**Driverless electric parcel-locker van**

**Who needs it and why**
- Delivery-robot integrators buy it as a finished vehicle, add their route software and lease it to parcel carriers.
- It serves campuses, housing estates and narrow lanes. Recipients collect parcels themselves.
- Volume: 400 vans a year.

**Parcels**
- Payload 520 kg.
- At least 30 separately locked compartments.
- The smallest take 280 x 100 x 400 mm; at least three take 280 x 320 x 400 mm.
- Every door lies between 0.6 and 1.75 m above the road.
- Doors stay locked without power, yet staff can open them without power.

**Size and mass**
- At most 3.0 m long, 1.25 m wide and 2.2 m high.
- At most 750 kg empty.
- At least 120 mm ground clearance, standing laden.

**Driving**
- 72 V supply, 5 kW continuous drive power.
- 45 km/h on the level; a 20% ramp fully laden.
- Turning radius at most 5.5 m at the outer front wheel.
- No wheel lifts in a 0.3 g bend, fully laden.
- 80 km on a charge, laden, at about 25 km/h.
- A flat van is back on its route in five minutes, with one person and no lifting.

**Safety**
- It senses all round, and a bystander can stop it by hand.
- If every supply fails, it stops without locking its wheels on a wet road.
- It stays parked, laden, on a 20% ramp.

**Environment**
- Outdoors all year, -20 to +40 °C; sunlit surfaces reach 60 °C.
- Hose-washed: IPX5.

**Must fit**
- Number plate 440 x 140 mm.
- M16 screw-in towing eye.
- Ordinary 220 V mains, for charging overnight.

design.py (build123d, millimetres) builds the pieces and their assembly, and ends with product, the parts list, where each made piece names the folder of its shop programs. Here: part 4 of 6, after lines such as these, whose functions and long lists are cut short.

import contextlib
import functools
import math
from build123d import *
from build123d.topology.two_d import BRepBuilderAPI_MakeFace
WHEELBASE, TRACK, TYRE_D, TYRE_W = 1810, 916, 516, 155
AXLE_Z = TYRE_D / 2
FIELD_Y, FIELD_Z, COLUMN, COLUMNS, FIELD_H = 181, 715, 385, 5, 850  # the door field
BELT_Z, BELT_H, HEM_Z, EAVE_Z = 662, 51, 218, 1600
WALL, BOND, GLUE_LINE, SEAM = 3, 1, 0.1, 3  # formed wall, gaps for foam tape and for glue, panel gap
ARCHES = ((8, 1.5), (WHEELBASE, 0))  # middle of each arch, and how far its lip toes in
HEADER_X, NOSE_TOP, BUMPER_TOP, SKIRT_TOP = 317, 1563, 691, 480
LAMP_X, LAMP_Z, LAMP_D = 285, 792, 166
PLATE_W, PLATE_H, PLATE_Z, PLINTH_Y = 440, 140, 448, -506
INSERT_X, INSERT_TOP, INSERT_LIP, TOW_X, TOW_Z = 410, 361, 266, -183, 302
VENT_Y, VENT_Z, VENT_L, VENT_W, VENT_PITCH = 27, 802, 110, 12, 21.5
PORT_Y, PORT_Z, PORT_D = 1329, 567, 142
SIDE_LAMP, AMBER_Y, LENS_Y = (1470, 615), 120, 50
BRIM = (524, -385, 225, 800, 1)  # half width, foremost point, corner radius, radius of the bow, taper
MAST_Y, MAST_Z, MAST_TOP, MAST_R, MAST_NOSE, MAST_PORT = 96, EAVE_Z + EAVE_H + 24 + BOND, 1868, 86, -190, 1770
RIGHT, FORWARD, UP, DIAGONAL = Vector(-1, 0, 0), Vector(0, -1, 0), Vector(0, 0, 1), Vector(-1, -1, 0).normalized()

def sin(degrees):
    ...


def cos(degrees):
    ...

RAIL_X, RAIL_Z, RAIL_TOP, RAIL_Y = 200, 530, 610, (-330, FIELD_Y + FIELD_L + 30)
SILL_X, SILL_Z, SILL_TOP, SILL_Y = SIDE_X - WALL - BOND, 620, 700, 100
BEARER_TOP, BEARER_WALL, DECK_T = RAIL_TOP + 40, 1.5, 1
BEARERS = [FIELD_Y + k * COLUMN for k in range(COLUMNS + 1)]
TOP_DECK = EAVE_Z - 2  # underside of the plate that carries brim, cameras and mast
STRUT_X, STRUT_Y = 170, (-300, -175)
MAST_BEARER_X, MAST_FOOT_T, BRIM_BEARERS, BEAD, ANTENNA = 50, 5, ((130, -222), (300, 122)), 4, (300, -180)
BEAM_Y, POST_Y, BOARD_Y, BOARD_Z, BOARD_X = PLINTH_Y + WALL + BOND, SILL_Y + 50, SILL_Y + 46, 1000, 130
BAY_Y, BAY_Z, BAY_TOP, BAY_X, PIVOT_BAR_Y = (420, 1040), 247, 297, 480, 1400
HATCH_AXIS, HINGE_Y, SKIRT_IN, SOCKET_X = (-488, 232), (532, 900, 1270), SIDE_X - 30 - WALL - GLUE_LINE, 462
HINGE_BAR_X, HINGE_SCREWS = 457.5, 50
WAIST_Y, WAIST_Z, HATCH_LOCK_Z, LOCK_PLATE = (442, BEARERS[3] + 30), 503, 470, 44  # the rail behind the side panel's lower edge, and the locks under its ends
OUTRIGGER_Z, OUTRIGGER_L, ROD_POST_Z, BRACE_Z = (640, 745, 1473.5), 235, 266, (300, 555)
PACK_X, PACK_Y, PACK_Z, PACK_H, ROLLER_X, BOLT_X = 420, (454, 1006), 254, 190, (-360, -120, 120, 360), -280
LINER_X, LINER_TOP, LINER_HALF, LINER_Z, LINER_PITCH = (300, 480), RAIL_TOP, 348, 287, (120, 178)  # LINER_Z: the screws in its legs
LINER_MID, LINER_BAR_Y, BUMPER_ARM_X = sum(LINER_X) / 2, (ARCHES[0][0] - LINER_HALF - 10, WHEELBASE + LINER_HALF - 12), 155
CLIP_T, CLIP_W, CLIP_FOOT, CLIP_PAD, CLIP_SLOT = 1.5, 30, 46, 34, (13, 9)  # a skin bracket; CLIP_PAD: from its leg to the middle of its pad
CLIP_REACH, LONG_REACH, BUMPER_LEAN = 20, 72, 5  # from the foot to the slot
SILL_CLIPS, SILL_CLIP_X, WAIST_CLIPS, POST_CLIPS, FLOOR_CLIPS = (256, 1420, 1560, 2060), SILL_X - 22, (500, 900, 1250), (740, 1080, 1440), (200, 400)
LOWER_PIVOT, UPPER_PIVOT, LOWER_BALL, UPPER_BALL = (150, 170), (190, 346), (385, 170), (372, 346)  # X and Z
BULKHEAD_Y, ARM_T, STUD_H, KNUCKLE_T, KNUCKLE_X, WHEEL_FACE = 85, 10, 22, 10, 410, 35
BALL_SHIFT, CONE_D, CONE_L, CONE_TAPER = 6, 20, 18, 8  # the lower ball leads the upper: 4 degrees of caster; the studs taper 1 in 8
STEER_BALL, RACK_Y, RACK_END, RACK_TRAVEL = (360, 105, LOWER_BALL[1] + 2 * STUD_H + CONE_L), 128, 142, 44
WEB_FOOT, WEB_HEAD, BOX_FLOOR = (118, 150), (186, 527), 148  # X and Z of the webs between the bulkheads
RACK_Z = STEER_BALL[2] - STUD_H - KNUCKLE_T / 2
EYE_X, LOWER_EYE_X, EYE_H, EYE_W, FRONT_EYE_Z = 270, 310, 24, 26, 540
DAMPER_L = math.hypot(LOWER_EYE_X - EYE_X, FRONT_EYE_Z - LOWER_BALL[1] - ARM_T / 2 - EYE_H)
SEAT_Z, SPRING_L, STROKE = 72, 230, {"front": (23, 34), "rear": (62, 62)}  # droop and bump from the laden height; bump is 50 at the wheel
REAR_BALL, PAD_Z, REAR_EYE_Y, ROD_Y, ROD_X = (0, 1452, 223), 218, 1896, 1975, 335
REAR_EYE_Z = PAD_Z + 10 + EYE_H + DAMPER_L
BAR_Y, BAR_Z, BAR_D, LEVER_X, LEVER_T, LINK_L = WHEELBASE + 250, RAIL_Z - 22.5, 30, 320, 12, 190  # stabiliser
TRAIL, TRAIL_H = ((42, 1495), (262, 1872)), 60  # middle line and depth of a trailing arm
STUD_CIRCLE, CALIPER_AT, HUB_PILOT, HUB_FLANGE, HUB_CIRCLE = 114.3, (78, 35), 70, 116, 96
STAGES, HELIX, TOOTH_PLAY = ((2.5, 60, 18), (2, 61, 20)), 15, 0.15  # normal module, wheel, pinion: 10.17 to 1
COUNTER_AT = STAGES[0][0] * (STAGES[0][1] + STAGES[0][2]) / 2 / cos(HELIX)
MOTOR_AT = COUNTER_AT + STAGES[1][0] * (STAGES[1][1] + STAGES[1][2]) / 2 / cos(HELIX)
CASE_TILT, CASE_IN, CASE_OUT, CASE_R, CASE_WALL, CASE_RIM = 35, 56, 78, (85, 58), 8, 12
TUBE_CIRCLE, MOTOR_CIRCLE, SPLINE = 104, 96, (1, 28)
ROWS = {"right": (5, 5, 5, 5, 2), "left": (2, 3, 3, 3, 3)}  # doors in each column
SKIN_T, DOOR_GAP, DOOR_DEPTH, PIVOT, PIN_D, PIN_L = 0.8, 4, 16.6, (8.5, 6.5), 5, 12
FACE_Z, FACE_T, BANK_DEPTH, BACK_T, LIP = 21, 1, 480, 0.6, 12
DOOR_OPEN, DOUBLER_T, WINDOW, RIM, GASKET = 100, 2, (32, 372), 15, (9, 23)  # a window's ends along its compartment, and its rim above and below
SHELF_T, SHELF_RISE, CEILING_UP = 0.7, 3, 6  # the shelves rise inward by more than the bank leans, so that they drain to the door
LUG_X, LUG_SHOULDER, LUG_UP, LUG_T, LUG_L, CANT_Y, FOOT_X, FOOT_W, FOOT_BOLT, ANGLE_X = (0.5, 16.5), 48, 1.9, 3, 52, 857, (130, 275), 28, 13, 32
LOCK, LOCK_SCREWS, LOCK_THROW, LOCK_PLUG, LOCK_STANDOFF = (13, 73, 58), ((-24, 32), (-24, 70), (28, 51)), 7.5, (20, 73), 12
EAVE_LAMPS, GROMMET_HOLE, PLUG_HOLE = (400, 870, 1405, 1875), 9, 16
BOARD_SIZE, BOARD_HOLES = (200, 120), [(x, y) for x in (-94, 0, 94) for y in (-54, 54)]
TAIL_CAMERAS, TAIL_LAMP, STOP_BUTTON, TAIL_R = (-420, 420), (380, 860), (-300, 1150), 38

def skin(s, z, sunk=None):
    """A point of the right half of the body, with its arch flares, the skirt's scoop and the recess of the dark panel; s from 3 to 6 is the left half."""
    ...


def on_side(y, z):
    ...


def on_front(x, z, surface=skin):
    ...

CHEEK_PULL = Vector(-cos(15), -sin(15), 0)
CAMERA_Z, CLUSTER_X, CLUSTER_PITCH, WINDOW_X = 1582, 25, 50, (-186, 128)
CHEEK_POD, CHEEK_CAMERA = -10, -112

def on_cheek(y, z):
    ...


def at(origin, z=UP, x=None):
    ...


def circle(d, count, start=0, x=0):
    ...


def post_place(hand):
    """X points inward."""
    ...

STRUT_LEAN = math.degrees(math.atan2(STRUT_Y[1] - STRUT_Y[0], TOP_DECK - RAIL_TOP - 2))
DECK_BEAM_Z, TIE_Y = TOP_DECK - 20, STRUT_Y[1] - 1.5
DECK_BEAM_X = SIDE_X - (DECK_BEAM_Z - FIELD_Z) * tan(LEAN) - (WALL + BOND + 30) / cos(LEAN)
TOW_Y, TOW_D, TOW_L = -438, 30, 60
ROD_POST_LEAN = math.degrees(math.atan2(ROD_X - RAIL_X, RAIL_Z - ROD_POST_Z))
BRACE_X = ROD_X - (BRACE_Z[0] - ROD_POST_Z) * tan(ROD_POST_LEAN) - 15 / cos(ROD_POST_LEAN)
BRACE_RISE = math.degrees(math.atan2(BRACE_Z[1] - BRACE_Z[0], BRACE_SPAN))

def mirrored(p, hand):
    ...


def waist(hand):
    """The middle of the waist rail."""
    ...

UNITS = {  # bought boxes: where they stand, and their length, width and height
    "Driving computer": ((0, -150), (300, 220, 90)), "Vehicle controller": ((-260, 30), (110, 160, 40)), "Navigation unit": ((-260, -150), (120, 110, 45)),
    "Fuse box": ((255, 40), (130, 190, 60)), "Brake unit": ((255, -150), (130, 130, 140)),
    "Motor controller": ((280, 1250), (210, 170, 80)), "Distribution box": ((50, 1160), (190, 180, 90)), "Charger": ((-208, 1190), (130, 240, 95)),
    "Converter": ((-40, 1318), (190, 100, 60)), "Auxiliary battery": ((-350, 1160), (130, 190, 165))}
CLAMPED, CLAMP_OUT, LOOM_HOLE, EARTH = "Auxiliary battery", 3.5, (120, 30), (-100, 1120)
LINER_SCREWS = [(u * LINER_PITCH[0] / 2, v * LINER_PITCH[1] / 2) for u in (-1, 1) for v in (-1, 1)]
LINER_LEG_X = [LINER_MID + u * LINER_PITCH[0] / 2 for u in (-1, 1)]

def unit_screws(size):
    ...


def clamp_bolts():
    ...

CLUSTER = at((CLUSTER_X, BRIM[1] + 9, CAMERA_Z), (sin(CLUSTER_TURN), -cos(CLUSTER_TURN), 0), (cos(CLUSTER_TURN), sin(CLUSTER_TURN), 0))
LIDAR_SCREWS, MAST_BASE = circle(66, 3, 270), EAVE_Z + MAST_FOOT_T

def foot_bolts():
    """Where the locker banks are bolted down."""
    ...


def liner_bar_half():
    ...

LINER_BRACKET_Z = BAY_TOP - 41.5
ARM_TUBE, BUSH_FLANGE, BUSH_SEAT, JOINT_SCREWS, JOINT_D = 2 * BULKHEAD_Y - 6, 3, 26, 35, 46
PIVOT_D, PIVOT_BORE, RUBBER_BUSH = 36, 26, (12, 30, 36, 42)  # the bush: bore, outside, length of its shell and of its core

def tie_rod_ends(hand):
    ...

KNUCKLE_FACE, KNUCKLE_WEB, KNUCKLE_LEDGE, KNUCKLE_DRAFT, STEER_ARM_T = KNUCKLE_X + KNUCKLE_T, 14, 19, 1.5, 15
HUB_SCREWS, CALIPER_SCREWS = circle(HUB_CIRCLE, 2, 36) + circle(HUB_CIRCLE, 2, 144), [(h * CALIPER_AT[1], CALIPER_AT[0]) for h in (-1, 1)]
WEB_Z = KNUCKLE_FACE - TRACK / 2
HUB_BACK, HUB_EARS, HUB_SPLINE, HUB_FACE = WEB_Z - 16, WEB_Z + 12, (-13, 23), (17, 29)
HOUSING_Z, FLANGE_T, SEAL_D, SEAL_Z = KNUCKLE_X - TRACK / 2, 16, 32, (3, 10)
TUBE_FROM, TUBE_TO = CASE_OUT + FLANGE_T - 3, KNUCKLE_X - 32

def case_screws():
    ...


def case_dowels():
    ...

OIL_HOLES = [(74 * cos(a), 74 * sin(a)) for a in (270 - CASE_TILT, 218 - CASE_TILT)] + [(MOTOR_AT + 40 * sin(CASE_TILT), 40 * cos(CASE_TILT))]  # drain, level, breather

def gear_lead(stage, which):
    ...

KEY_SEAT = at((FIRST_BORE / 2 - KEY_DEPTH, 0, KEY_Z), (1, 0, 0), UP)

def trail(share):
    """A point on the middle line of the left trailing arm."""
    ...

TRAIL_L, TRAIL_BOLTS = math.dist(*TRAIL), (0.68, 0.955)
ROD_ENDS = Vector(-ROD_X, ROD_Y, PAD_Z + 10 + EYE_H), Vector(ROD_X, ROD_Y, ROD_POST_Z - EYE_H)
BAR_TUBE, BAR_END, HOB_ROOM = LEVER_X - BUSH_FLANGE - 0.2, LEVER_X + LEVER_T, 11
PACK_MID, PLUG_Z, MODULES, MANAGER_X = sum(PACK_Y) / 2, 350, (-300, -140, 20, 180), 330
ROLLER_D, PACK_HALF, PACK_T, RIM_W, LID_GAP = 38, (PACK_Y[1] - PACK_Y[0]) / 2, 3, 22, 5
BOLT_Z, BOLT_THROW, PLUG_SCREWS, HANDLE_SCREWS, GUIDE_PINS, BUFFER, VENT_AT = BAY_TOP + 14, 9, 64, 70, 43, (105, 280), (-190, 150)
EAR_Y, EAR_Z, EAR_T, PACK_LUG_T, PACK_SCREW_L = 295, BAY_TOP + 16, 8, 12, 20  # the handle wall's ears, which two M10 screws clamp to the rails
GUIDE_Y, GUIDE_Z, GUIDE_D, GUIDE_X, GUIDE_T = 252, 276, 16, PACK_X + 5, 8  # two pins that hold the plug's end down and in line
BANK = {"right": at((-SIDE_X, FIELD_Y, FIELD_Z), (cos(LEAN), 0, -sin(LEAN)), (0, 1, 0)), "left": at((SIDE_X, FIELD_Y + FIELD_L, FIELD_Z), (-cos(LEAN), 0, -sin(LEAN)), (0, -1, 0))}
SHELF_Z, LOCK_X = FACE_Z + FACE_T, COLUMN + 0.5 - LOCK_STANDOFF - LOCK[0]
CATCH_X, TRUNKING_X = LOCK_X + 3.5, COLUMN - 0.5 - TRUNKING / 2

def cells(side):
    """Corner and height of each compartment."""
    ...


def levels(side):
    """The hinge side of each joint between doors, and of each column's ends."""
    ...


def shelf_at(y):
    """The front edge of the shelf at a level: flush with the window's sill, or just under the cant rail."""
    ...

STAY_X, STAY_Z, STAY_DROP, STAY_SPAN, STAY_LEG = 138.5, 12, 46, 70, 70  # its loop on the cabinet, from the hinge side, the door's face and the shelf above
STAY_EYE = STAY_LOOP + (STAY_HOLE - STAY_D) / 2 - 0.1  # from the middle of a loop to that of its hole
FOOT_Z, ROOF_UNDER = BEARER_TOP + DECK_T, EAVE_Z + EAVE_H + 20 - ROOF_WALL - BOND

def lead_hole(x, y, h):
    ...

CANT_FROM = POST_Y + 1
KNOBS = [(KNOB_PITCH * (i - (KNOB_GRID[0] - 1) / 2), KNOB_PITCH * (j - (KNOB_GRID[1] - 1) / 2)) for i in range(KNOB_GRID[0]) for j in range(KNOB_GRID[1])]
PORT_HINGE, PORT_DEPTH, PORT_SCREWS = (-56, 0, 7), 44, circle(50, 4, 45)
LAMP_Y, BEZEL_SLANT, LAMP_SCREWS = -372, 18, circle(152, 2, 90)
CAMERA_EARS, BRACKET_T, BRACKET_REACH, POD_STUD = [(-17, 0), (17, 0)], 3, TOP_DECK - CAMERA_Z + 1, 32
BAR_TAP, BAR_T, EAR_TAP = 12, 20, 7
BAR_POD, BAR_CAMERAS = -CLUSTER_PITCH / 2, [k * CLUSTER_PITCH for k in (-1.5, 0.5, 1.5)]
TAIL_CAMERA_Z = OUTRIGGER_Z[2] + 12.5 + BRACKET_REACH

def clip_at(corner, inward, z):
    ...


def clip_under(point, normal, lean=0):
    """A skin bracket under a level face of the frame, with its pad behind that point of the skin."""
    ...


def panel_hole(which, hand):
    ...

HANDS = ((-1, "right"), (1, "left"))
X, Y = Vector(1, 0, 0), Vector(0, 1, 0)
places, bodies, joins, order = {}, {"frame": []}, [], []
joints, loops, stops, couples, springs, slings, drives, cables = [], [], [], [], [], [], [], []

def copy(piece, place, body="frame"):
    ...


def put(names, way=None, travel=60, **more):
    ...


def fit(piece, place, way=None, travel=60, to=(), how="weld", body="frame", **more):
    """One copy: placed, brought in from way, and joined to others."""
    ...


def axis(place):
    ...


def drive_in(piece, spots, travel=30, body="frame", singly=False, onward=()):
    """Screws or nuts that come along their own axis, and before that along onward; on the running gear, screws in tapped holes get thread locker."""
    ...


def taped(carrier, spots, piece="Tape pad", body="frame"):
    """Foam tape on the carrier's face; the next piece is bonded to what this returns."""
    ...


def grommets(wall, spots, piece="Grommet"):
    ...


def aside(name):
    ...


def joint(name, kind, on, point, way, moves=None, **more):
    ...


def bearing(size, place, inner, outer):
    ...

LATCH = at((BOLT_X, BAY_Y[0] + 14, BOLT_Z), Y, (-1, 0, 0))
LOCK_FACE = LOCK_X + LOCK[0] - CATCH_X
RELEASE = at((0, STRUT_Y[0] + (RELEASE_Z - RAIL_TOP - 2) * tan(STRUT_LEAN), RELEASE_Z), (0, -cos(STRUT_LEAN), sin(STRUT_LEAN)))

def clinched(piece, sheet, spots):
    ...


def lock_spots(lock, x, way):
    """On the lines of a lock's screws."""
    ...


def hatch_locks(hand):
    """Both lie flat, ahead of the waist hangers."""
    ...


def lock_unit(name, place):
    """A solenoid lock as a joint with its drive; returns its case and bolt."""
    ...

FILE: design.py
def weld_frame():
    """Returns what later steps fasten to."""
    f = {}
    rails = [copy("Rail", at((h * RAIL_X, RAIL_Y[0], (RAIL_Z + RAIL_TOP) / 2), Y)) for h in (-1, 1)]
    put(rails[0])
    tie = fit("Front tie", at((20 - RAIL_X, STRUT_Y[0], RAIL_TOP - 20), X), X, to=rails[0])
    put(rails[1], X)
    joins.append([tie, rails[1], "weld"])
    f["bearers"] = [fit("Bearer", at((30 - SILL_X, y, BEARER_TOP - 20), X, (0, -1, 0)), UP, to=rails) for y in BEARERS]
    f["sills"] = [fit("Sill", at((h * (SILL_X - 15), SILL_Y, (SILL_Z + SILL_TOP) / 2), Y), X * h, to=f["bearers"]) for h in (-1, 1)]
    heads = [fit("Bulkhead", at((0, -BULKHEAD_Y, 0), -Y), -UP, to=rails)]
    rise = (Vector(WEB_HEAD[0], 0, WEB_HEAD[1]) - Vector(WEB_FOOT[0], 0, WEB_FOOT[1])).normalized()
    webs = [fit("Bulkhead web", at((h * WEB_FOOT[0], 0, WEB_FOOT[1]), (h * rise.Z, 0, -rise.X), (h * rise.X, 0, rise.Z)), Y, to=heads) for h in (-1, 1)]
    heads.append(fit("Bulkhead", at((0, BULKHEAD_Y + 5, 0), -Y), Y, to=rails + webs))
    fit("Bulkhead floor", Pos(0, 0, BOX_FLOOR - 4), -UP, to=heads)
    arms = [fit("Bumper arm", at((h * BUMPER_ARM_X, BEAM_Y + 40, PLATE_Z), Y), -Y, to=heads[0]) for h in (-1, 1)]
    f["tow socket"] = fit("Tow socket", at((TOW_X, TOW_Y, TOW_Z), Y), -UP, to=fit("Tow plate", at((20 - RAIL_X, 0, 0), X, Y), -UP, 260, [arms[0], rails[0]]))
    fit("Bumper beam", at((-190, BEAM_Y + 20, PLATE_Z), X, (0, 1, 0)), -Y, to=arms)
    hangers = [[fit("Hanger", at((h * RAIL_X, y, BAY_TOP), UP, (0, 1, 0)), -UP, to=rail) for (h, _), rail in zip(HANDS, rails)] for y in (BAY_Y[0] + 15, BAY_Y[1] - 15, PIVOT_BAR_Y)]
    f["tracks"] = [fit("Battery rail", at((way * BAY_X, y, (BAY_Z + BAY_TOP) / 2), X * -way, -UP), -UP, to=pair) for y, way, pair in zip(BAY_Y, (-1, 1), hangers)]
    bar = fit("Pivot bar", at((-PACK_X, PIVOT_BAR_Y, BAY_TOP - 20), X), -UP, to=hangers[2])
    seat = Pos(0, REAR_BALL[1], REAR_BALL[2] + STUD_H)
    fit("Pivot boss", seat, UP, 30, fit("Pivot plate", seat, -UP, to=bar))
    tray = fit("Power tray", Pos(0, 0, BAY_TOP) * Rot(180, 0, 0), -UP, to=[bar, f["tracks"][1]])
    fit("Earth stud", Pos(*EARTH, BAY_TOP), UP, 30, tray)
    fit("Bolt lug", LATCH, UP, 40, f["tracks"][0])
    f["pack lugs"] = [fit("Pack lug", at((PACK_T - PACK_X, PACK_MID + h * EAR_Y, EAR_Z), X, Y), UP, 40, track) for h, track in zip((-1, 1), f["tracks"])]
    for h, track in zip((-1, 1), f["tracks"]):
        fit("Guide lug", at((GUIDE_X + GUIDE_T * (h < 0), PACK_MID + h * GUIDE_Y, GUIDE_Z), X * h, Y * h), X, 70, track)
    bars = [fit("Hinge bar", at((h * HINGE_BAR_X, BAY_Y[0], BAY_Z - 12.5), Y, UP), -UP, to=f["tracks"]) for h in (-1, 1)]
    fit("Socket plate", at((SOCKET_X, PACK_MID, BAY_Z), X, (0, 1, 0)), UP, to=bars[1])
    fit("Inlet bracket", PORT * Pos(0, 0, -PORT_DEPTH - 4), -UP, to=f["bearers"][3])
    lock_plates = []
    for (hand, _), sill in zip(HANDS, f["sills"]):
        ends = [fit("Waist hanger", at((0, y + way * 1.5 + hand * 1.5, 0), -Y * hand, X * hand), to=sill, path=[UP * -60, X * hand * 140]) for y, way in zip(WAIST_Y, (-1, 1))]
        for lock, end in zip(hatch_locks(hand), ends):
            lock_plates.append((fit("Lock plate", lock * at((LOCK_FACE, 0, 0), X, Y), X * hand, 130, end), lock))
        middle = waist(hand).position
        fit("Waist rail", at((middle.X, WAIST_Y[0], middle.Z), Y, axis(waist(hand))), X * hand, to=ends)
        fit("Liner stay", at((hand * (LINER_LEG_X[0] - 15), WHEELBASE + LINER_PITCH[1] / 2, BEARER_TOP - 20), X * hand, Y), -UP, to=sill)
        for y, way, carrier in ((ARCHES[0][0] + LINER_HALF, 1, f["tracks"][0]), (WHEELBASE - LINER_HALF, -1, bar)):
            fit("Liner bracket", at((hand * LINER_MID, y, LINER_BRACKET_Z), UP, X * way), -UP, to=carrier)
    post = fit("Rod post", at((ROD_X, ROD_Y, ROD_POST_Z), (-sin(ROD_POST_LEAN), 0, cos(ROD_POST_LEAN)), -X), -UP, to=rails[1])
    fit("Rod brace", at((BRACE_X, ROD_Y, BRACE_Z[0]), (-cos(BRACE_RISE), 0, sin(BRACE_RISE)), (sin(BRACE_RISE), 0, cos(BRACE_RISE))), Y, to=[post, rails[0]])
    f["bar tube"] = fit("Stabiliser tube", at((0, BAR_Y, BAR_Z), X), -UP, to=rails)
    for h, rail in zip((-1, 1), rails):
        for lug, y, z in (("Front upper lug", 0, FRONT_EYE_Z), ("Rear upper lug", REAR_EYE_Y, REAR_EYE_Z)):
            for side in (-1, 1):
                normal = X.cross(UP) * h
                fit(lug, at(Vector(h * (RAIL_X + 20), y + side * (EYE_W + 5) / 2, z) - normal * 2.5, normal, (h, 0, 0)), X * h, to=rail)
    for side in (-1, 1):
        fit("Lower lug", at((ROD_X, ROD_Y + side * (EYE_W + 5) / 2 - 2.5, ROD_POST_Z), Y), -UP, to=post)
    for (h, _), rail in zip(HANDS, rails):
        fit("Lashing eye", at((h * RAIL_X - 2.5, RAIL_Y[1] - 24, RAIL_Z), X, Y), -UP, to=rail)
    f["tail posts"] = [fit("Tail post", Pos(h * RAIL_X, RAIL_Y[1] + 15, BAY_TOP), Y, to=[rail, f["bearers"][-1]]) for (h, _), rail in zip(HANDS, rails)]
    droppers = [fit("Liner hanger", Pos(h * BUMPER_ARM_X, LINER_BAR_Y[0], LINER_Z + 10), -UP, to=arm) for (h, _), arm in zip(HANDS, arms)]
    for y, carriers in zip(LINER_BAR_Y, (droppers, f["tail posts"])):
        fit("Liner bar", at((-liner_bar_half(), y, LINER_Z), X, -UP), -UP, to=carriers)
    f["outriggers"] = {z: [fit("Tail outrigger", at((h * (RAIL_X + 20), RAIL_Y[1] + 17.5, z), X * h), X * h, 30, post) for h, post in zip((-1, 1), f["tail posts"])] for z in OUTRIGGER_Z}
    fit("Tail tie", at((20 - RAIL_X, RAIL_Y[1] + 17.5, OUTRIGGER_Z[2]), X), Y, 40, f["tail posts"])
    floor = fit("Nose floor", Pos(0, 0, RAIL_TOP), to=rails, path=[UP * 4, Y * -60, UP * 100])
    f["posts"] = [fit("Nose post", post_place(h), UP, to=sill) for (h, _), sill in zip(HANDS, f["sills"])]
    struts = [fit("Nose strut", at((h * STRUT_X, STRUT_Y[0], RAIL_TOP + 2), (0, sin(STRUT_LEAN), cos(STRUT_LEAN)), (0, cos(STRUT_LEAN), -sin(STRUT_LEAN))), UP, to=floor) for h in (-1, 1)]
    f["release plate"] = fit("Release plate", RELEASE, axis(RELEASE), 30, struts)
    f["board plate"] = fit("Board plate", at((0, BOARD_Y, BOARD_Z), -Y), Y, to=f["posts"])
    across = [fit("Deck beam", at((-DECK_BEAM_X, POST_Y - 12.5, DECK_BEAM_Z), X, UP), Y, to=f["posts"]), fit("Strut tie", at((12.5 - STRUT_X, TIE_Y, TOP_DECK - 12.5), X), UP, to=struts)]
    under = [fit("Mast bearer", at((h * MAST_BEARER_X, TIE_Y + 12.5, TOP_DECK - 12.5), Y), UP, to=across) for h in (-1, 1)]
    f["top"] = fit("Sensor deck", Pos(0, 0, TOP_DECK), UP, to=f["posts"] + struts + across + under)
    mast = fit("Mast tube", Pos(0, MAST_Y, MAST_BASE), UP, to=fit("Mast foot", Pos(0, MAST_Y, EAVE_Z), UP, to=f["top"]))
    f["brim bearers"] = [fit("Brim bearer", at((h * x - 65, y, EAVE_Z + 22.5), X, Y), UP, to=f["top"]) for h in (-1, 1) for x, y in BRIM_BEARERS]
    for hand, _ in HANDS:
        fit("Camera bracket", cheek_camera(hand), -UP, 40, f["top"])
        fit("Pod bracket", cheek_pod(hand) * Pos(0, 0, -BRACKET_T), -UP, 40, f["top"])
    for x, carrier in zip(TAIL_CAMERAS, f["outriggers"][OUTRIGGER_Z[2]]):
        fit("Camera bracket", tail_camera(x), UP, 30, carrier)
    for hand, strut in zip((-1, 1), struts):
        peg = panel_hole("upper", hand)
        fit("Panel hook", at((peg.X - 1.5, 0, 0), X, Y), -Y, 60, strut)
        fit("Panel spacer", Pos(*tuple(panel_hole("lower", hand))[:2], RAIL_TOP + 2), UP, 30, floor)
    fit("Lidar plate", Pos(0, MAST_Y, MAST_TOP - 6), UP, to=mast)
    clinched("Clinch nut", tray, [at((x, y, BAY_TOP - 2), -UP) for x, y in clamp_bolts()])
    for holder, lock in lock_plates:
        clinched("Clinch nut M4", holder, lock_spots(lock, LOCK_FACE + 2, X))
    for hand, _ in HANDS:
        fit("Loom grommet", Pos(hand * LOOM_HOLE[0], LOOM_HOLE[1], RAIL_TOP + 2), UP, 10, floor, "press")
    fit("Mast grommet", at((0, MAST_Y, TOP_DECK), -UP), -UP, 20, f["top"], "press")
    f["bolt"] = [copy("Battery bolt body", LATCH), copy("Battery bolt", LATCH, "battery bolt")]
    put(f["bolt"], -Y, 45)
    for (hand, _), sill in zip(HANDS, f["sills"]):
        fit("Sill bush", at((hand * (SILL_X - 30), AMBER_Y, BELT_Z + BELT_H / 2), X * -hand), X * -hand, 35, sill, "press")
    return f


def wheel_at(hand, y):
    return at((hand * TRACK / 2, y, AXLE_Z), X * hand, (0, 0, 1))


def eye_bolt(point, body, *onward):
    """An M12 bolt through two lugs and a damper's or rod's eye."""
    half = Y * (EYE_W / 2 + 5)
    drive_in("Eye bolt", [at(point + half, Y)], 58, body)
    fit("Lock nut M12", at(point - half, -Y), body=body, path=[Y * -20, *onward])


def damper(end, side, low, high, carrier, path=()):
    """A coil-over from an eye on the carrier up to an eye on the frame."""
    name, kind, line, (droop, bump) = f"{end} {side} damper", f"{end.title()} damper", (high - low).normalized(), STROKE[end]
    place = at(low, line, Y.cross(line))
    with aside(name):
        parts = [copy(f"{kind} body", place, f"{name} body"), copy(f"{kind} rod", place, f"{name} rod"), copy(f"{kind} ball", at(low, Y), carrier), copy(f"{kind} ball", at(high, Y))]
        put(parts)
        coil = fit(f"{end.title()} spring", place * Pos(0, 0, SEAT_Z), -line, 330, body=f"{name} body")
        fit("Spring seat", place, -line, 100, body=f"{name} body")
    put("@" + name, path=list(path) or [line * -380])
    eye_bolt(high, "frame")
    if carrier == "rear axle":
        joint(f"{name} top", "ball", "frame", high, line, f"{name} rod", range={"tilt": [-8, 8], "lean": [-8, 8], "turn": [-3, 3]})
    else:
        joint(f"{name} top", "hinge", "frame", high, Y, f"{name} rod", range=[-6, 6])
    joint(name, "slide", f"{name} rod", low, line, f"{name} body", range=[-droop, bump], holds_by="load")
    stops.extend({"joint": name, "at": limit, "between": parts[:2]} for limit in (-droop, bump))
    loops.append({"between": [f"{name} body", carrier], "at": low, "axis": Y, **({"type": "ball"} if carrier == "rear axle" else {})})
    springs.append({"copy": coil, "from": [f"{name} body", low + line * SEAT_Z], "to": [f"{name} rod", low + line * (SEAT_Z + SPRING_L)]})


def ball_joint(place, housing_body, stud_body):
    """Pushed through its arm, and held by two screws."""
    put([copy("Ball joint housing", place, housing_body), copy("Ball joint stud", place, stud_body)], -axis(place), 72)
    drive_in("Screw M8x16", [place * at((0, y, -ARM_T / 2 - 6), -UP) for y in (-JOINT_SCREWS, JOINT_SCREWS)], 20, housing_body)


def brake(hand, y, carrier, wheel):
    place = wheel_at(hand, y)
    fit("Brake disc", place, X * hand, 60, body=wheel)
    clamp = place * Rot(0, 0, 0 if hand > 0 else 180)
    fit("Brake caliper", clamp, -Y, 70, body=carrier)
    drive_in("Screw M10x25", [clamp * at((x * CALIPER_AT[1], CALIPER_AT[0], WEB_Z - KNUCKLE_T), -UP) for x in (-1, 1)], 40, carrier, onward=[Y * -120])


def hub_unit(place, screw, carrier, wheel):
    """Returns the hub."""
    put(unit := [copy("Hub bearing", place, carrier), copy("Hub", place, wheel)], axis(place), 110)
    drive_in(screw, [place * Pos(x, y, HUB_EARS) for x, y in HUB_SCREWS], 95, carrier)
    return unit[1]


def front_axle():
    rack = Pos(0, RACK_Y, RACK_Z)
    unit = [copy("Steering rack housing", rack), copy("Steering rack bar", rack, "rack")]
    put(unit, Y, 120)
    drive_in("Screw M10x25", [at((x, BULKHEAD_Y, RACK_Z), -Y) for x in (-55, 55)], onward=[UP * 130, Y * -200])
    joint("steering", "slide", "frame", rack.position, X, "rack", range=[-RACK_TRAVEL, RACK_TRAVEL])
    stops.extend({"joint": "steering", "at": end, "between": unit} for end in (-RACK_TRAVEL, RACK_TRAVEL))
    drives.append({"joint": "steering", "by": unit, "rated": 3000, "peak": 4500, "speed": 50})
    for hand, side in HANDS:
        out, knuckle, wheel, hub = X * hand, f"{side} knuckle", f"front {side} wheel", wheel_at(hand, 0)
        point = lambda p: Vector(hand * p[0], 0, p[1])
        low, high, low_eye = point(LOWER_BALL) - Y * BALL_SHIFT, point(UPPER_BALL) + Y * BALL_SHIFT, point((LOWER_EYE_X, LOWER_BALL[1] + ARM_T / 2 + EYE_H))
        for level, pivot in (("upper", UPPER_PIVOT), ("lower", LOWER_PIVOT)):
            arm = f"{side} {level} arm"
            if level == "lower":
                damper("front", side, low_eye, point((EYE_X, FRONT_EYE_Z)), arm)
            with aside(arm):
                sleeve = fit("Pivot tube", at(point(pivot), Y), body=arm)
                blade = fit(f"{level.title()} arm", at(point(pivot) - UP * hand * ARM_T / 2, UP * hand, out), out, to=sleeve, body=arm)
                for s in (-1, 1) if level == "lower" else ():
                    fit("Lower lug", at(low_eye + Vector(0, s * (EYE_W + 5) / 2 + 2.5, -EYE_H), -Y), UP, to=blade, body=arm)
                fit("Pivot sleeve", at(point(pivot) - Y * (BULKHEAD_Y - RUBBER_BUSH[3]), Y), Y, 130)
                for s in (-1, 1):
                    end = at(point(pivot) + Y * s * ARM_TUBE / 2, Y * s)
                    put(pair := [copy("Pivot bush", end, arm), copy("Pivot bush core", end)], Y * s, 45)
                    joins.append([pair[0], sleeve, "press"])
            put("@" + arm, out, 110)
            drive_in("Pivot bolt", [at(point(pivot) - Y * (BULKHEAD_Y + 5), -Y)], 205)
            drive_in("Lock nut M12", [at(point(pivot) + Y * (BULKHEAD_Y + 5), Y)], 22)
            joint(arm, "hinge", "frame", point(pivot), -Y * hand, range=[-8, 12] if level == "lower" else [-10.3, 15.5], holds_by="load")
        eye_bolt(low_eye, f"{side} lower arm")
        fit(f"{side.title()} knuckle", at((hand * KNUCKLE_FACE, 0, AXLE_Z), -out, (0, 0, 1)), out, 80, body=knuckle)
        for arm, ball, stud in ((f"{side} lower arm", low, UP), (f"{side} upper arm", high, -UP)):
            ball_joint(at(ball, stud), arm, knuckle)
            drive_in("Lock nut M16", [at(ball + stud * (STUD_H + CONE_L), stud)], 25, knuckle)
        inner, outer = tie_rod_ends(hand)
        link = f"{side} tie rod"
        put([copy("Tie rod", at(inner, UP, outer - inner), link), copy("Tie rod stud", at(inner, -UP), "rack"), copy("Tie rod stud", at(outer, -UP), knuckle)], path=[UP * 48, out * 400])
        for end, holder, thick in ((inner, "rack", KNUCKLE_T), (outer, knuckle, STEER_ARM_T)):
            drive_in("Lock nut M12", [at(end - UP * (STUD_H + thick), -UP)], 24, holder)
        joint(knuckle, "ball", f"{side} lower arm", low, high - low, range={"tilt": [-14, 14], "lean": [-14, 14], "turn": sorted((27 * hand, -22 * hand))})
        joint(link, "ball", "rack", inner, outer - inner, range={"tilt": [-14, 14], "lean": [-14, 14], "turn": [-5, 5]})
        loops.extend([{"between": [f"{side} upper arm", knuckle], "at": high, "axis": Y, "type": "ball"}, {"between": [link, knuckle], "at": outer, "axis": UP, "type": "ball"}])
        fit("Hub cap", hub, out, 20, hub_unit(hub, "Screw M10x25", knuckle, wheel), "press", wheel)
        brake(hand, 0, knuckle, wheel)
        joint(wheel, "hinge", knuckle, hub.position, X)


CASE = at((0, WHEELBASE, AXLE_Z), X, (0, -cos(CASE_TILT), sin(CASE_TILT)))


def rear_axle():
    axle, flipped, counter, motor = "rear axle", CASE * Rot(180, 0, 0), CASE * Pos(COUNTER_AT, 0, 0), CASE * Pos(MOTOR_AT, 0, 0)
    half_tooth = 180 / STAGES[0][2]
    keyed, in_mesh = counter * Rot(0, 0, half_tooth), motor * Rot(0, 0, (180 - half_tooth * STAGES[1][1]) / STAGES[1][2])
    with aside(axle):
        left = fit("Left gear case", CASE, body=axle)
        with aside("gears"):
            box = [copy("Differential carrier", CASE, "differential")] + [copy(f"{side.title()} side gear", at((0, WHEELBASE, AXLE_Z), X * hand, (0, 0, 1)), f"rear {side} wheel") for hand, side in HANDS]
            put(box)
            final = fit("Final wheel", CASE, X, 80, body="differential")
            drive_in("Screw M8x25", [CASE * at((x, y, -14), -UP) for x, y in circle(106, 6)], 28, "differential")
            seats = [bearing(6010, half * Pos(0, 0, CASE_IN), "differential", axle) for half in (CASE, flipped)]
            for rings, way in zip(seats, (X, -X)):
                put(rings, way, 20)
                joins.append([rings[0], box[0], "press"])
            with aside("countershaft"):
                shaft = fit("Countershaft", keyed, body="countershaft")
                fit("Key", keyed * KEY_SEAT, axis(keyed * KEY_SEAT), 20, body="countershaft")
                first = fit("First wheel", keyed, X, 50, shaft, "press", "countershaft")
                for half, way in ((CASE, X), (flipped, -X)):
                    put(rings := bearing("NJ 204", half * Pos(COUNTER_AT, 0, CASE_IN), "countershaft", axle), way, 20)
                    seats.append(rings)
                    joins.append([rings[0], shaft, "press"])
            put("@countershaft", Plane(CASE).x_dir, 60)
        put("@gears", -X, 90)
        for x, y in case_dowels():
            fit("Dowel", CASE * Pos(x, y, -10), -X, 25, left, "press", axle)
        fit("Differential shim", flipped * Pos(0, 0, CASE_IN + 16), -X, 10, body=axle)
        fit("Countershaft shim", flipped * Pos(COUNTER_AT, 0, CASE_IN + 14), -X, 10, body=axle)
        right = fit("Right gear case", flipped, -X, 90, body=axle)
        joins.extend([rings[1], half, "press"] for rings, half in zip(seats, (left, right) * 2))
        drive_in("Screw M8x25", [flipped * Pos(x, y, CASE_RIM) for x, y in case_screws()], 75, axle)  # joint faces, flanges and through threads get anaerobic sealant
        for piece, spot in zip(("Oil plug", "Oil plug", "Breather"), OIL_HOLES):  # 0.6 litres of gear oil, up to the level plug
            drive_in(piece, [flipped * Pos(*spot, CASE_OUT)], 15, axle)
        with aside("motor and pinion"):
            unit = [copy("Motor stator", motor * Pos(0, 0, CASE_OUT), axle), copy("Motor rotor", in_mesh * Pos(0, 0, CASE_OUT), "motor")]
            put(unit)
            pinion = fit("Motor pinion", in_mesh, -X, 30, unit[1], "press", "motor")
        put("@motor and pinion", X, 60, lead=gear_lead(1, 2), at=motor.position)
        for x, y in circle(MOTOR_CIRCLE, 4, 45):
            spot = motor * Pos(x, y, CASE_OUT + 10)
            fit("Bolt M8x25", spot, body=axle, path=[X * 27, (spot.position - (motor * Pos(0, 0, CASE_OUT + 10)).position).normalized() * 60])
        for hand, side in HANDS:
            out, wheel, hub, half = X * hand, f"rear {side} wheel", wheel_at(hand, WHEELBASE), CASE if hand > 0 else flipped
            with aside(f"{side} axle tube"):
                pipe = fit("Axle tube", at((hand * TUBE_FROM, WHEELBASE, AXLE_Z), out), body=axle)
                collar = fit("Axle flange", half * Pos(0, 0, CASE_OUT), -out, 20, pipe, body=axle)
                fit("Bearing housing", hub * Pos(0, 0, HOUSING_Z), out, 20, pipe, body=axle)
                pad = fit(f"{side.title()} axle pad", at((0, WHEELBASE, PAD_Z + 5 - 5 * hand), UP * hand, out), -UP, to=pipe, body=axle)
                for x, y in [(hand * EYE_X, REAR_EYE_Y)] + [(-ROD_X, ROD_Y)] * (hand < 0):
                    for s in (-1, 1):
                        fit("Lower lug", at((x, y + s * (EYE_W + 5) / 2 + 2.5, PAD_Z + 10), -Y), UP, to=pad, body=axle)
                fit("Link lug", at((hand * LEVER_X, WHEELBASE, AXLE_Z), out, Y * hand), UP, to=pipe, body=axle)
                fit("Shaft seal", half * Pos(0, 0, CASE_OUT), -out, 20, collar, "press", axle)
            put(f"@{side} axle tube", out, 20)
            drive_in("Screw M10x35", [half * Pos(x, y, CASE_OUT + FLANGE_T) for x, y in circle(TUBE_CIRCLE, 4, 45)], 37, axle, singly=True)
            fit("Half shaft", hub, out, 390, body=wheel)
            fit("Caliper plate", hub * Rot(0, 0, 0 if hand > 0 else 180) * Pos(0, 0, HOUSING_Z), out, 100, body=axle)
            barrel = hub_unit(hub, "Screw M10x35", axle, wheel)
            fit("Hub washer", hub * Pos(0, 0, 23), out, 32, body=wheel)
            drive_in("Lock nut M16", [hub * Pos(0, 0, 29)], 25, wheel)
            fit("Hub cap", hub, out, 20, barrel, "press", wheel)
            brake(hand, WHEELBASE, axle, wheel)
            joint(wheel, "hinge", axle, hub.position, X)
        with aside("trailing frame"):
            nose = fit("Nose plate", Pos(*REAR_BALL) * Pos(0, 0, -ARM_T / 2), body=axle)
            for hand, _ in HANDS:
                a, b = (Vector(hand * x, y, PAD_Z - TRAIL_H / 2) for x, y in TRAIL)
                arm = fit("Trailing arm", at(a, b - a, UP.cross(b - a)), -UP, to=nose, body=axle)
                for s in TRAIL_BOLTS:
                    fit("Crush sleeve", Pos(hand * trail(s)[0], trail(s)[1], PAD_Z - TRAIL_H), -UP, 65, arm, body=axle)
            ball_joint(Pos(*REAR_BALL) * Rot(0, 0, 90), axle, "frame")
        put("@trailing frame", -UP, 90)
        drive_in("Bolt M10x70", [at((hand * trail(s)[0], trail(s)[1], PAD_Z - TRAIL_H), -UP) for hand, _ in HANDS for s in TRAIL_BOLTS], 75, axle)
    put("@" + axle, -UP, 300)
    drive_in("Lock nut M16", [Pos(*REAR_BALL) * Pos(0, 0, STUD_H + CONE_L)], 25)
    joint(axle, "ball", "frame", REAR_BALL, UP, range={"tilt": [-6.5, 6.5], "lean": [-6.5, 6.5], "turn": [-1.5, 1.5]}, holds_by="load")
    for name, place in (("differential", CASE), ("countershaft", counter), ("motor", motor)):
        joint(name, "hinge", axle, place.position, X)
    couples.extend([{"follows": "differential", "drive": "rear right wheel", "ratio": 1, "between": [box[0], box[1]], "unit": True},
                    {"follows": "rear left wheel", "drive": "differential", "ratio": 1, "between": [box[2], box[0]], "unit": True},
                    {"follows": "countershaft", "drive": "differential", "ratio": -STAGES[0][1] / STAGES[0][2], "between": [shaft, final]},
                    {"follows": "motor", "drive": "countershaft", "ratio": -STAGES[1][1] / STAGES[1][2], "between": [pinion, first]}])
    drives.append({"joint": "rear right wheel", "by": unit, "rated": 240, "peak": 820, "speed": 3080, "brake": True})  # the motor's spring-applied brake gives 325 N m here, less than the empty van's tyres bear on a wet road
    for hand, side in HANDS:
        low = Vector(hand * EYE_X, REAR_EYE_Y, PAD_Z + 10 + EYE_H)
        damper("rear", side, low, low + UP * DAMPER_L, axle, [X * hand * 20, UP * -4, X * hand * 110, Y * 80, X * hand * 300])
        eye_bolt(low, axle, X * hand * 60, Y * 85, X * hand * 220)
    a, b = ROD_ENDS
    line = (b - a).normalized()
    with aside("lateral rod"):
        fit("Lateral rod", at(a + line * 40, line), body="lateral rod")
        for end, way, holder in ((a, line, axle), (b, -line, "frame")):
            with aside(f"rod end on {holder}"):
                put([copy("Rod end", at(end, way, Y.cross(way)), "lateral rod"), copy("Rod end ball", at(end, Y), holder)])
                drive_in("Thin nut M12", [at(end + way * 34, way)], 30, "lateral rod")
            put(f"@rod end on {holder}", -way, 25)
    put("@lateral rod", line, 760)
    eye_bolt(a, axle, X * -220)
    eye_bolt(b, "frame", X * 220)
    joint("lateral rod", "ball", "frame", b, line, range={"tilt": [-11, 11], "lean": [-11, 11], "turn": [-5, 5]})
    loops.append({"between": ["lateral rod", axle], "at": a, "axis": Y, "type": "ball"})


def stabiliser(f):
    """A torsion bar across the frame, with a lever and a link down to each end of the axle."""
    for hand, _ in HANDS:
        fit("Stabiliser bush", at((hand * BAR_TUBE, BAR_Y, BAR_Z), X * hand), X * hand, 30, f["bar tube"], "press")
    bar = fit("Torsion bar", at((0, BAR_Y, BAR_Z), X, -Y), X, 700, body="left lever")
    for hand, side in HANDS[::-1]:
        out, lever, link = X * hand, f"{side} lever", f"{side} drop link"
        top, foot = (Vector(hand * (LEVER_X - STUD_H), WHEELBASE, z) for z in (BAR_Z, BAR_Z - LINK_L))
        put([copy("Drop link", at(top, -out, -UP), link), copy("Drop link stud", at(top, out), lever), copy("Drop link stud", at(foot, out), "rear axle")], path=[out * -32, UP * 75, out * 300])
        fit("Stabiliser lever", at((hand * LEVER_X, BAR_Y, BAR_Z), out, -Y), out, 50, bar, "glue", lever)  # retaining compound takes the play out of the spline
        for ball, holder in ((top, lever), (foot, "rear axle")):
            drive_in("Lock nut M12", [at(ball + out * (STUD_H + LEVER_T), out)], 19, holder, onward=[Y * -40, UP * 30] if ball is top else [UP * 80])
        fit("Hub washer", at((hand * BAR_END, BAR_Y, BAR_Z), out), out, 35, body="left lever")
        drive_in("Lock nut M16", [at((hand * (BAR_END + 6), BAR_Y, BAR_Z), out)], 30, "left lever")
        if hand > 0:
            joint(lever, "hinge", "frame", (0, BAR_Y, BAR_Z), X, range=[-16, 16])
        else:  # the bar twists along its length; the laden van's weight twists it by 8 degrees before a wheel lifts
            joint(lever, "hinge", "left lever", (0, BAR_Y, BAR_Z), X, range=[-16, 16], flexes=bar)
        joint(link, "ball", lever, top, -UP, range={"tilt": [-20, 20], "lean": [-20, 20], "turn": [-5, 5]})
        loops.append({"between": [link, "rear axle"], "at": foot, "axis": X, "type": "ball"})


SPEAKER = at((-130, BRIM[1] + 36, TOP_DECK - BOND), (-sin(9), -cos(9), 0), (cos(9), -sin(9), 0))


def board_place(hand):
    return at((hand * BOARD_X, BOARD_Y - 8, BOARD_Z), -Y, (hand, 0, 0))


def electrics(f):
    for name, ((x, y), size) in sorted(UNITS.items(), key=lambda item: abs(item[1][0][0])):
        z = RAIL_TOP + 2 if y < BAY_Y[0] else BAY_TOP
        fit(name, Pos(x, y, z), **({"way": UP, "travel": 20} if y < BAY_Y[0] else {"path": [UP * 5, X * math.copysign(700, x)]}))
        if name == CLAMPED:
            fit("Battery clamp", Pos(x, y, z + size[2] + 3) * Rot(180, 0, 0), UP, 30)
            drive_in("Clamp screw", [Pos(u, v, z + size[2] + 3) for u, v in clamp_bolts()], 182)
        else:
            drive_in("Screw M6x12", [at((x + u, y + v, z - 2), -UP) for u, v in unit_screws(size)], 15)
    socket = at((SOCKET_X, PACK_MID, PLUG_Z), -X, (0, 1, 0))
    fit("Battery socket", socket, -X)
    buffers = [at((SOCKET_X, PACK_MID + h * BUFFER[0], BUFFER[1]), -X) for h in (-1, 1)]
    drive_in("Battery buffer", buffers, 20)
    drive_in("Screw M6x12", [spot * at((0, 0, -4), -UP) for spot in buffers + [socket * Pos(h * PLUG_SCREWS, 0) for h in (-1, 1)]], 15)
    for hand, _ in HANDS:
        board = board_place(hand)
        posts = [copy("Standoff", board * Pos(x, y, -8)) for x, y in BOARD_HOLES]
        put(posts, Y, 12)
        joins.extend([post, f["board plate"], "press"] for post in posts)
        fit("Lock board", board, path=[Y * -60, X * hand * 560])
        drive_in("Screw M3x6", [board * Pos(x, y, 1.6) for x, y in BOARD_HOLES], 10)
    fit("Lidar seal", Pos(0, MAST_Y, MAST_TOP + 21.7), UP, 50, fit("Lidar", Pos(0, MAST_Y, MAST_TOP - 2), UP), "press")
    drive_in("Screw M4x12", [at((x, MAST_Y + y, MAST_TOP - 6), -UP) for x, y in LIDAR_SCREWS], 15)
    with aside("camera cluster"):
        fit("Camera bar", CLUSTER)
        for x in BAR_CAMERAS:
            screwed_camera(CLUSTER * Pos(x, 0, -BAR_T))
        pod(CLUSTER * Pos(BAR_POD, 0, 0), BAR_T)
    put("@camera cluster", -UP, 20)
    drive_in("Screw M4x12", [Pos((CLUSTER * Pos(x, 0, -7)).position) * Pos(0, 0, TOP_DECK + 2 - CAMERA_Z) for x in (-CLUSTER_PITCH, CLUSTER_PITCH)], 15)
    for hand, _ in HANDS:
        screwed_camera(cheek_camera(hand), onward=[UP * -50, X * hand * 120])
        drive_in("Antenna", [Pos(hand * ANTENNA[0], ANTENNA[1], EAVE_Z)], 20)
        drive_in("Thin nut M16", [at((hand * ANTENNA[0], ANTENNA[1], TOP_DECK), -UP)], 20)
    for x in TAIL_CAMERAS:
        screwed_camera(tail_camera(x), UP)


def hang_door(name, corner, h, stay, lock, bolt):
    """Returns the eye for its stay."""
    size, up, inward = {5: "Small", 3: "Medium", 2: "Tall"}[round(FIELD_H / h)], Plane(corner).y_dir, axis(corner)
    inside = DOOR_GAP / 2 + SKIN_T
    with aside(name):
        leaf = fit(f"{size} door", corner, body=name)
        doublers = [copy("Door doubler", corner * Pos(0, y, 0) * Rot(90, 0, 0), name) for y in (inside + DOUBLER_T, h - inside)]
        hook, catch = copy("Door eye", stay * Pos(STAY_SPAN + STAY_EYE, 0, SKIN_T - STAY_Z), name), copy("Catch", corner * Pos(CATCH_X, h / 2, SKIN_T), name)
        put([*doublers, hook, catch], inward, 20)
        joins.extend([part, leaf, "weld"] for part in (*doublers, hook, catch))
        fit(f"{size} gasket", corner, inward, 50, leaf, "glue", name)
    put("@" + name, -inward, 60, aside={bolt: up * LOCK_THROW})
    joint(name, "hinge", "frame", (corner * Pos(PIVOT[0], 0, PIVOT[1])).position, up, range=[0, DOOR_OPEN], after={lock: LOCK_THROW}, holds_by=[catch, bolt])
    return hook

def lockers(f):
    """Returns the partitions and the cant rails."""
    walls, rails, f["floors"] = [], [], []
    fit("Deck", Pos(0, 0, BEARER_TOP), path=[UP * 55, X * 1050])
    for hand, side in HANDS:
        bank, title = BANK[side], side.title()
        along, up, inward = Plane(bank).x_dir, Plane(bank).y_dir, axis(bank)
        with aside(f"{side} bank"):
            shelves, own, locks = [], [], [bank * Pos(x + CATCH_X, y + h / 2, 0) for x, y, h in cells(side)]
            for c in range(COLUMNS + 1):
                place = at((0, (bank * Pos(c * COLUMN + 0.5, 0, 0)).position.Y, 0), -along, (-hand, 0, 0))
                column = shelves[-ROWS[side][c - 1] - 1:] if c else []
                own.append(fit("Partition", place, along if c else None, 40, column))
                clinched("Clinch nut", own[-1], [place * at((-u, FOOT_Z + 1, FOOT_BOLT + 0.5), Y) for u in FOOT_X])
                if c:
                    spots = [spot for lock, (x, _, _) in zip(locks, cells(side)) if x == (c - 1) * COLUMN for spot in lock_spots(lock, LOCK_FACE + LOCK_STANDOFF, -X)]
                    put(posts := [copy("Lock standoff", spot) for spot in spots], along, LOCK_STANDOFF + 2)
                    joins.extend([post, own[-1], "press"] for post in posts)
                for x, y in levels(side):
                    if x == c * COLUMN:
                        shelves.append(fit("Shelf", bank * Pos(x, shelf_at(y), SHELF_Z) * Rot(90 - SHELF_RISE, 0, 0), along, 40, own[-1]))
                        f["floors"] += shelves[-1:] * (y < FIELD_H)
            stays = [bank * Pos(x + STAY_X, shelf_at(y + h) - STAY_DROP, STAY_Z) for x, y, h in cells(side)]
            put(anchors := [copy("Stay lug", stay * at((1, 0, -STAY_Z), -X, UP)) for stay in stays], path=[up * -20, inward * -60])
            joins.extend([lug, shelf, "weld"] for lug, shelf in zip(anchors, [shelf for shelf, (_, y) in zip(shelves, levels(side)) if y]))
            back = fit(f"{title} back wall", bank * Pos(0, 0, BANK_DEPTH), inward, 20, shelves)
            foot = at((0, bank.position.Y, FOOT_Z), UP, along)
            clinched("Clinch nut", fit("Shear angle", foot, inward, 40, back), [foot * Pos(c * COLUMN - FOOT_BOLT, ANGLE_X, 1) for c in range(COLUMNS + 1)])
            face = fit(f"{title} door frame", bank * Pos(0, 0, FACE_Z), -inward, 30, shelves)
            put(lugs := [copy("Hinge lug", bank * Pos(x, y + LUG_UP, 0) * Rot(90, 0, 0)) for x, y in levels(side)], -inward, LUG_L + 5)
            joins.extend([lug, sheet, "weld"] for lug, (x, _) in zip(lugs, levels(side)) for sheet in (face, own[x // COLUMN]))
            rails.append(fit("Cant rail", bank * at((hand * (bank.position.Y - CANT_FROM), CANT_Y + 12.5, 19), X * -hand, (0, 1, 0)), up, 40, own[hand > 0:]))
            put(ducts := [copy("Trunking", bank * Pos(*lead_hole(*cell), SHELF_Z + LOCK[2])) for cell in cells(side)], path=[along * -30, inward * -(BANK_DEPTH + 10)])
            joins.extend([duct, own[x // COLUMN + 1], "glue"] for duct, (x, _, _) in zip(ducts, cells(side)))
            grommets(back, [bank * Pos(*lead_hole(*cell), BANK_DEPTH + BACK_T) for cell in cells(side)], "Slit grommet")
            grommets(rails[-1], [eave_place(side, y) * at((0, 0, -30), -UP) for y in EAVE_LAMPS])
            units = [lock_unit(f"{side} lock {k + 1}", p) for k, p in enumerate(locks)]
            for pair in units:
                put(pair, -along, 30)
            put([copy("Lock screw", spot) for p in locks for spot in lock_spots(p, LOCK_FACE - LOCK[0], -X)], path=[along * -30, inward * -120])
            eyes = [hang_door(f"{side} door {k + 1}", bank * Pos(x, y, 0), h, stays[k], f"{side} lock {k + 1}", units[k][1]) for k, (x, y, h) in enumerate(cells(side))]
            pins = [copy("Hinge pin", bank * at((x + PIVOT[0], y + LUG_UP - LUG_T / 2, PIVOT[1]), Y)) for x, y in levels(side)]
            joins.extend([pin, lug, "press"] for pin, lug in zip(pins, lugs))
            put(pins, -up, 25)  # pressed in from below, with the doors standing open
            put(cords := [copy("Door stay", stay) for stay in stays], in_place="tied")
            for k, cord in enumerate(cords):
                joins.extend([cord, end, "tie"] for end in (anchors[k], eyes[k]))
                slings.append([cord, "frame", f"{side} door {k + 1}"])
        put(f"@{side} bank", path=[UP * 55, X * hand * 520])
        walls += own
    drive_in("Bank screw", [at((x, y, BEARER_TOP - BEARER_WALL), -UP) for x, y in foot_bolts()], 55, singly=True)
    joins.extend([knob, f["release plate"], "press"] for knob in drive_in("Release knob", [RELEASE * Pos(x, y, 1.5) for x, y in KNOBS], 15))
    return walls, rails


def flat_on(point, normal, hand=-1):
    """On the side, with X forward on the right and rearward on the left."""
    return at(point, normal, (0, hand, 0))


def side_place(y, z, hand, lift=BOND):
    """On the side, with X forward."""
    p, along, rise = on_side(y, z), on_side(y - 20, z) - on_side(y + 20, z), on_side(y, z + 20) - on_side(y, z - 20)
    normal = along.cross(rise).normalized()
    return at(mirrored(p + normal * lift, hand), mirrored(normal, hand), mirrored(along, hand))


def front_place(x, z, lift=0, along=X, surface=skin):
    p = on_front(x, z, surface)
    normal = (on_front(x + 2, z, surface) - p).cross(on_front(x, z + 2, surface) - p).normalized()
    return at(p + normal * lift, normal, along)


def facing_in(place):
    return place * Rot(180, 0, 0)


def vent_place(hand):
    return facing_in(side_place(VENT_Y + 8, VENT_Z + 1.5 * VENT_PITCH, hand, -WALL - BOND))


def lamp_place(hand):
    return at((hand * LAMP_X, LAMP_Y, LAMP_Z), -Y, (hand * cos(17), 0, sin(17)))


def eave_place(side, y):
    return BANK[side] * at((abs(y - BANK[side].position.Y), CANT_Y + 12.5, 4), -UP)


PORT = side_place(PORT_Y, PORT_Z, -1)


def cheek_camera(hand):
    return at(mirrored(on_cheek(CHEEK_CAMERA, CAMERA_Z - 1) - CHEEK_PULL * 17, hand), mirrored(CHEEK_PULL, hand), mirrored(CHEEK_PULL, hand).cross(-UP))


def cheek_pod(hand):
    return at(mirrored(on_cheek(CHEEK_POD, CAMERA_Z - 1) - RIGHT * 8, hand), X * hand, Y * hand)


def tail_camera(x):
    return at((x, RAIL_Y[1] + 22, TAIL_CAMERA_Z), Y, X)


def screwed_camera(place, way=None, onward=()):
    fit("Camera", place, -axis(place) if way is None else way, 35)
    drive_in("Screw M3x8", [place * at((x, y, -3), -UP) for x, y in CAMERA_EARS], 12, onward=onward)


def pod(place, grip, onward=()):
    fit("Surround camera", place, axis(place), POD_STUD + 25)
    drive_in("Thin nut M16", [place * at((0, 0, -grip), -UP)], POD_STUD, onward=onward)


FENDER_LAPS = ((-335, BUMPER_TOP, 90), (-275, BUMPER_TOP, 90), (-182, 648, 45))


def lapped(shell, spots):
    """Tape and a lap plate that reach across a panel's edge; the next panel is bonded to what this returns."""
    pads = taped(shell, spots)
    for pad, spot in zip(pads, spots):
        fit("Lap plate", spot * Pos(0, 0, BOND), axis(spot), 10, pad, "glue")
    return pads


def liners():
    """The rear ones' last screws come with the bumper, which they also hold."""
    for hand, _ in HANDS:
        for y, _ in ARCHES:
            liner = Pos(hand * LINER_MID, y, LINER_TOP) * Rot(180, 0, 0)
            leg = lambda xs, v, way: drive_in("Tapping screw", [at((hand * x, y + v, LINER_Z), way) for x in xs], 15)
            fit("Wheel liner", liner, X * hand, 260)
            drive_in("Tapping screw", [liner * Pos(x, v, 2) for x, v in LINER_SCREWS], 15)
            leg(LINER_LEG_X, 2 - LINER_HALF, Y)
            if y < WHEELBASE:
                leg(LINER_LEG_X, LINER_HALF - 2, -Y)
            else:
                leg(LINER_LEG_X[:1], LINER_HALF, Y)


def bracketed(panel, piece, clips, lean=0):
    """Skin brackets, set in a jig and bonded to a panel's back."""
    for clip in clips:
        inward = Plane(clip).y_dir
        fit(piece, clip, inward, 30, fit("Bracket pad", clip * Rot(lean, 0, 0), inward, 10, panel, "glue"), "glue")


def side_panel(hand, side):
    """It hangs on nine screws under the sill, two bearers and the waist rail."""
    under = lambda z, ys: [clip_under(mirrored(on_side(y, z - CLIP_PAD), hand), X * hand) for y in ys]
    rail = Plane(waist(hand))
    low = [clip_at(rail.origin + Y * (y - rail.origin.Y) - rail.x_dir * (12.5 + CLIP_T) - rail.z_dir * CLIP_REACH, rail.z_dir, rail.x_dir) for y in WAIST_CLIPS]
    with aside(f"{side} side"):
        panel = fit(f"{side.title()} side panel", Location())
        bracketed(panel, "Skin bracket", under(SILL_Z, SILL_CLIPS) + low)
        bracketed(panel, "Long skin bracket", under(RAIL_TOP, BEARERS[1:3]))
    put(f"@{side} side", -rail.z_dir, 120)
    drive_in("Bracket screw", [at((hand * SILL_CLIP_X, y, SILL_Z - CLIP_T), -UP) for y in SILL_CLIPS], 620)
    drive_in("Bracket screw", [at((hand * LINER_LEG_X[1], y, RAIL_TOP - CLIP_T), -UP) for y in BEARERS[1:3]], 180, onward=[X * hand * 150])
    drive_in("Bracket screw", [clip * at((0, CLIP_REACH, 0), -UP) for clip in low], 15)
    return panel


def screwed(clips, *onward):
    drive_in("Bracket screw", [clip * Pos(0, CLIP_REACH, CLIP_T) for clip in clips], 75, onward=onward)
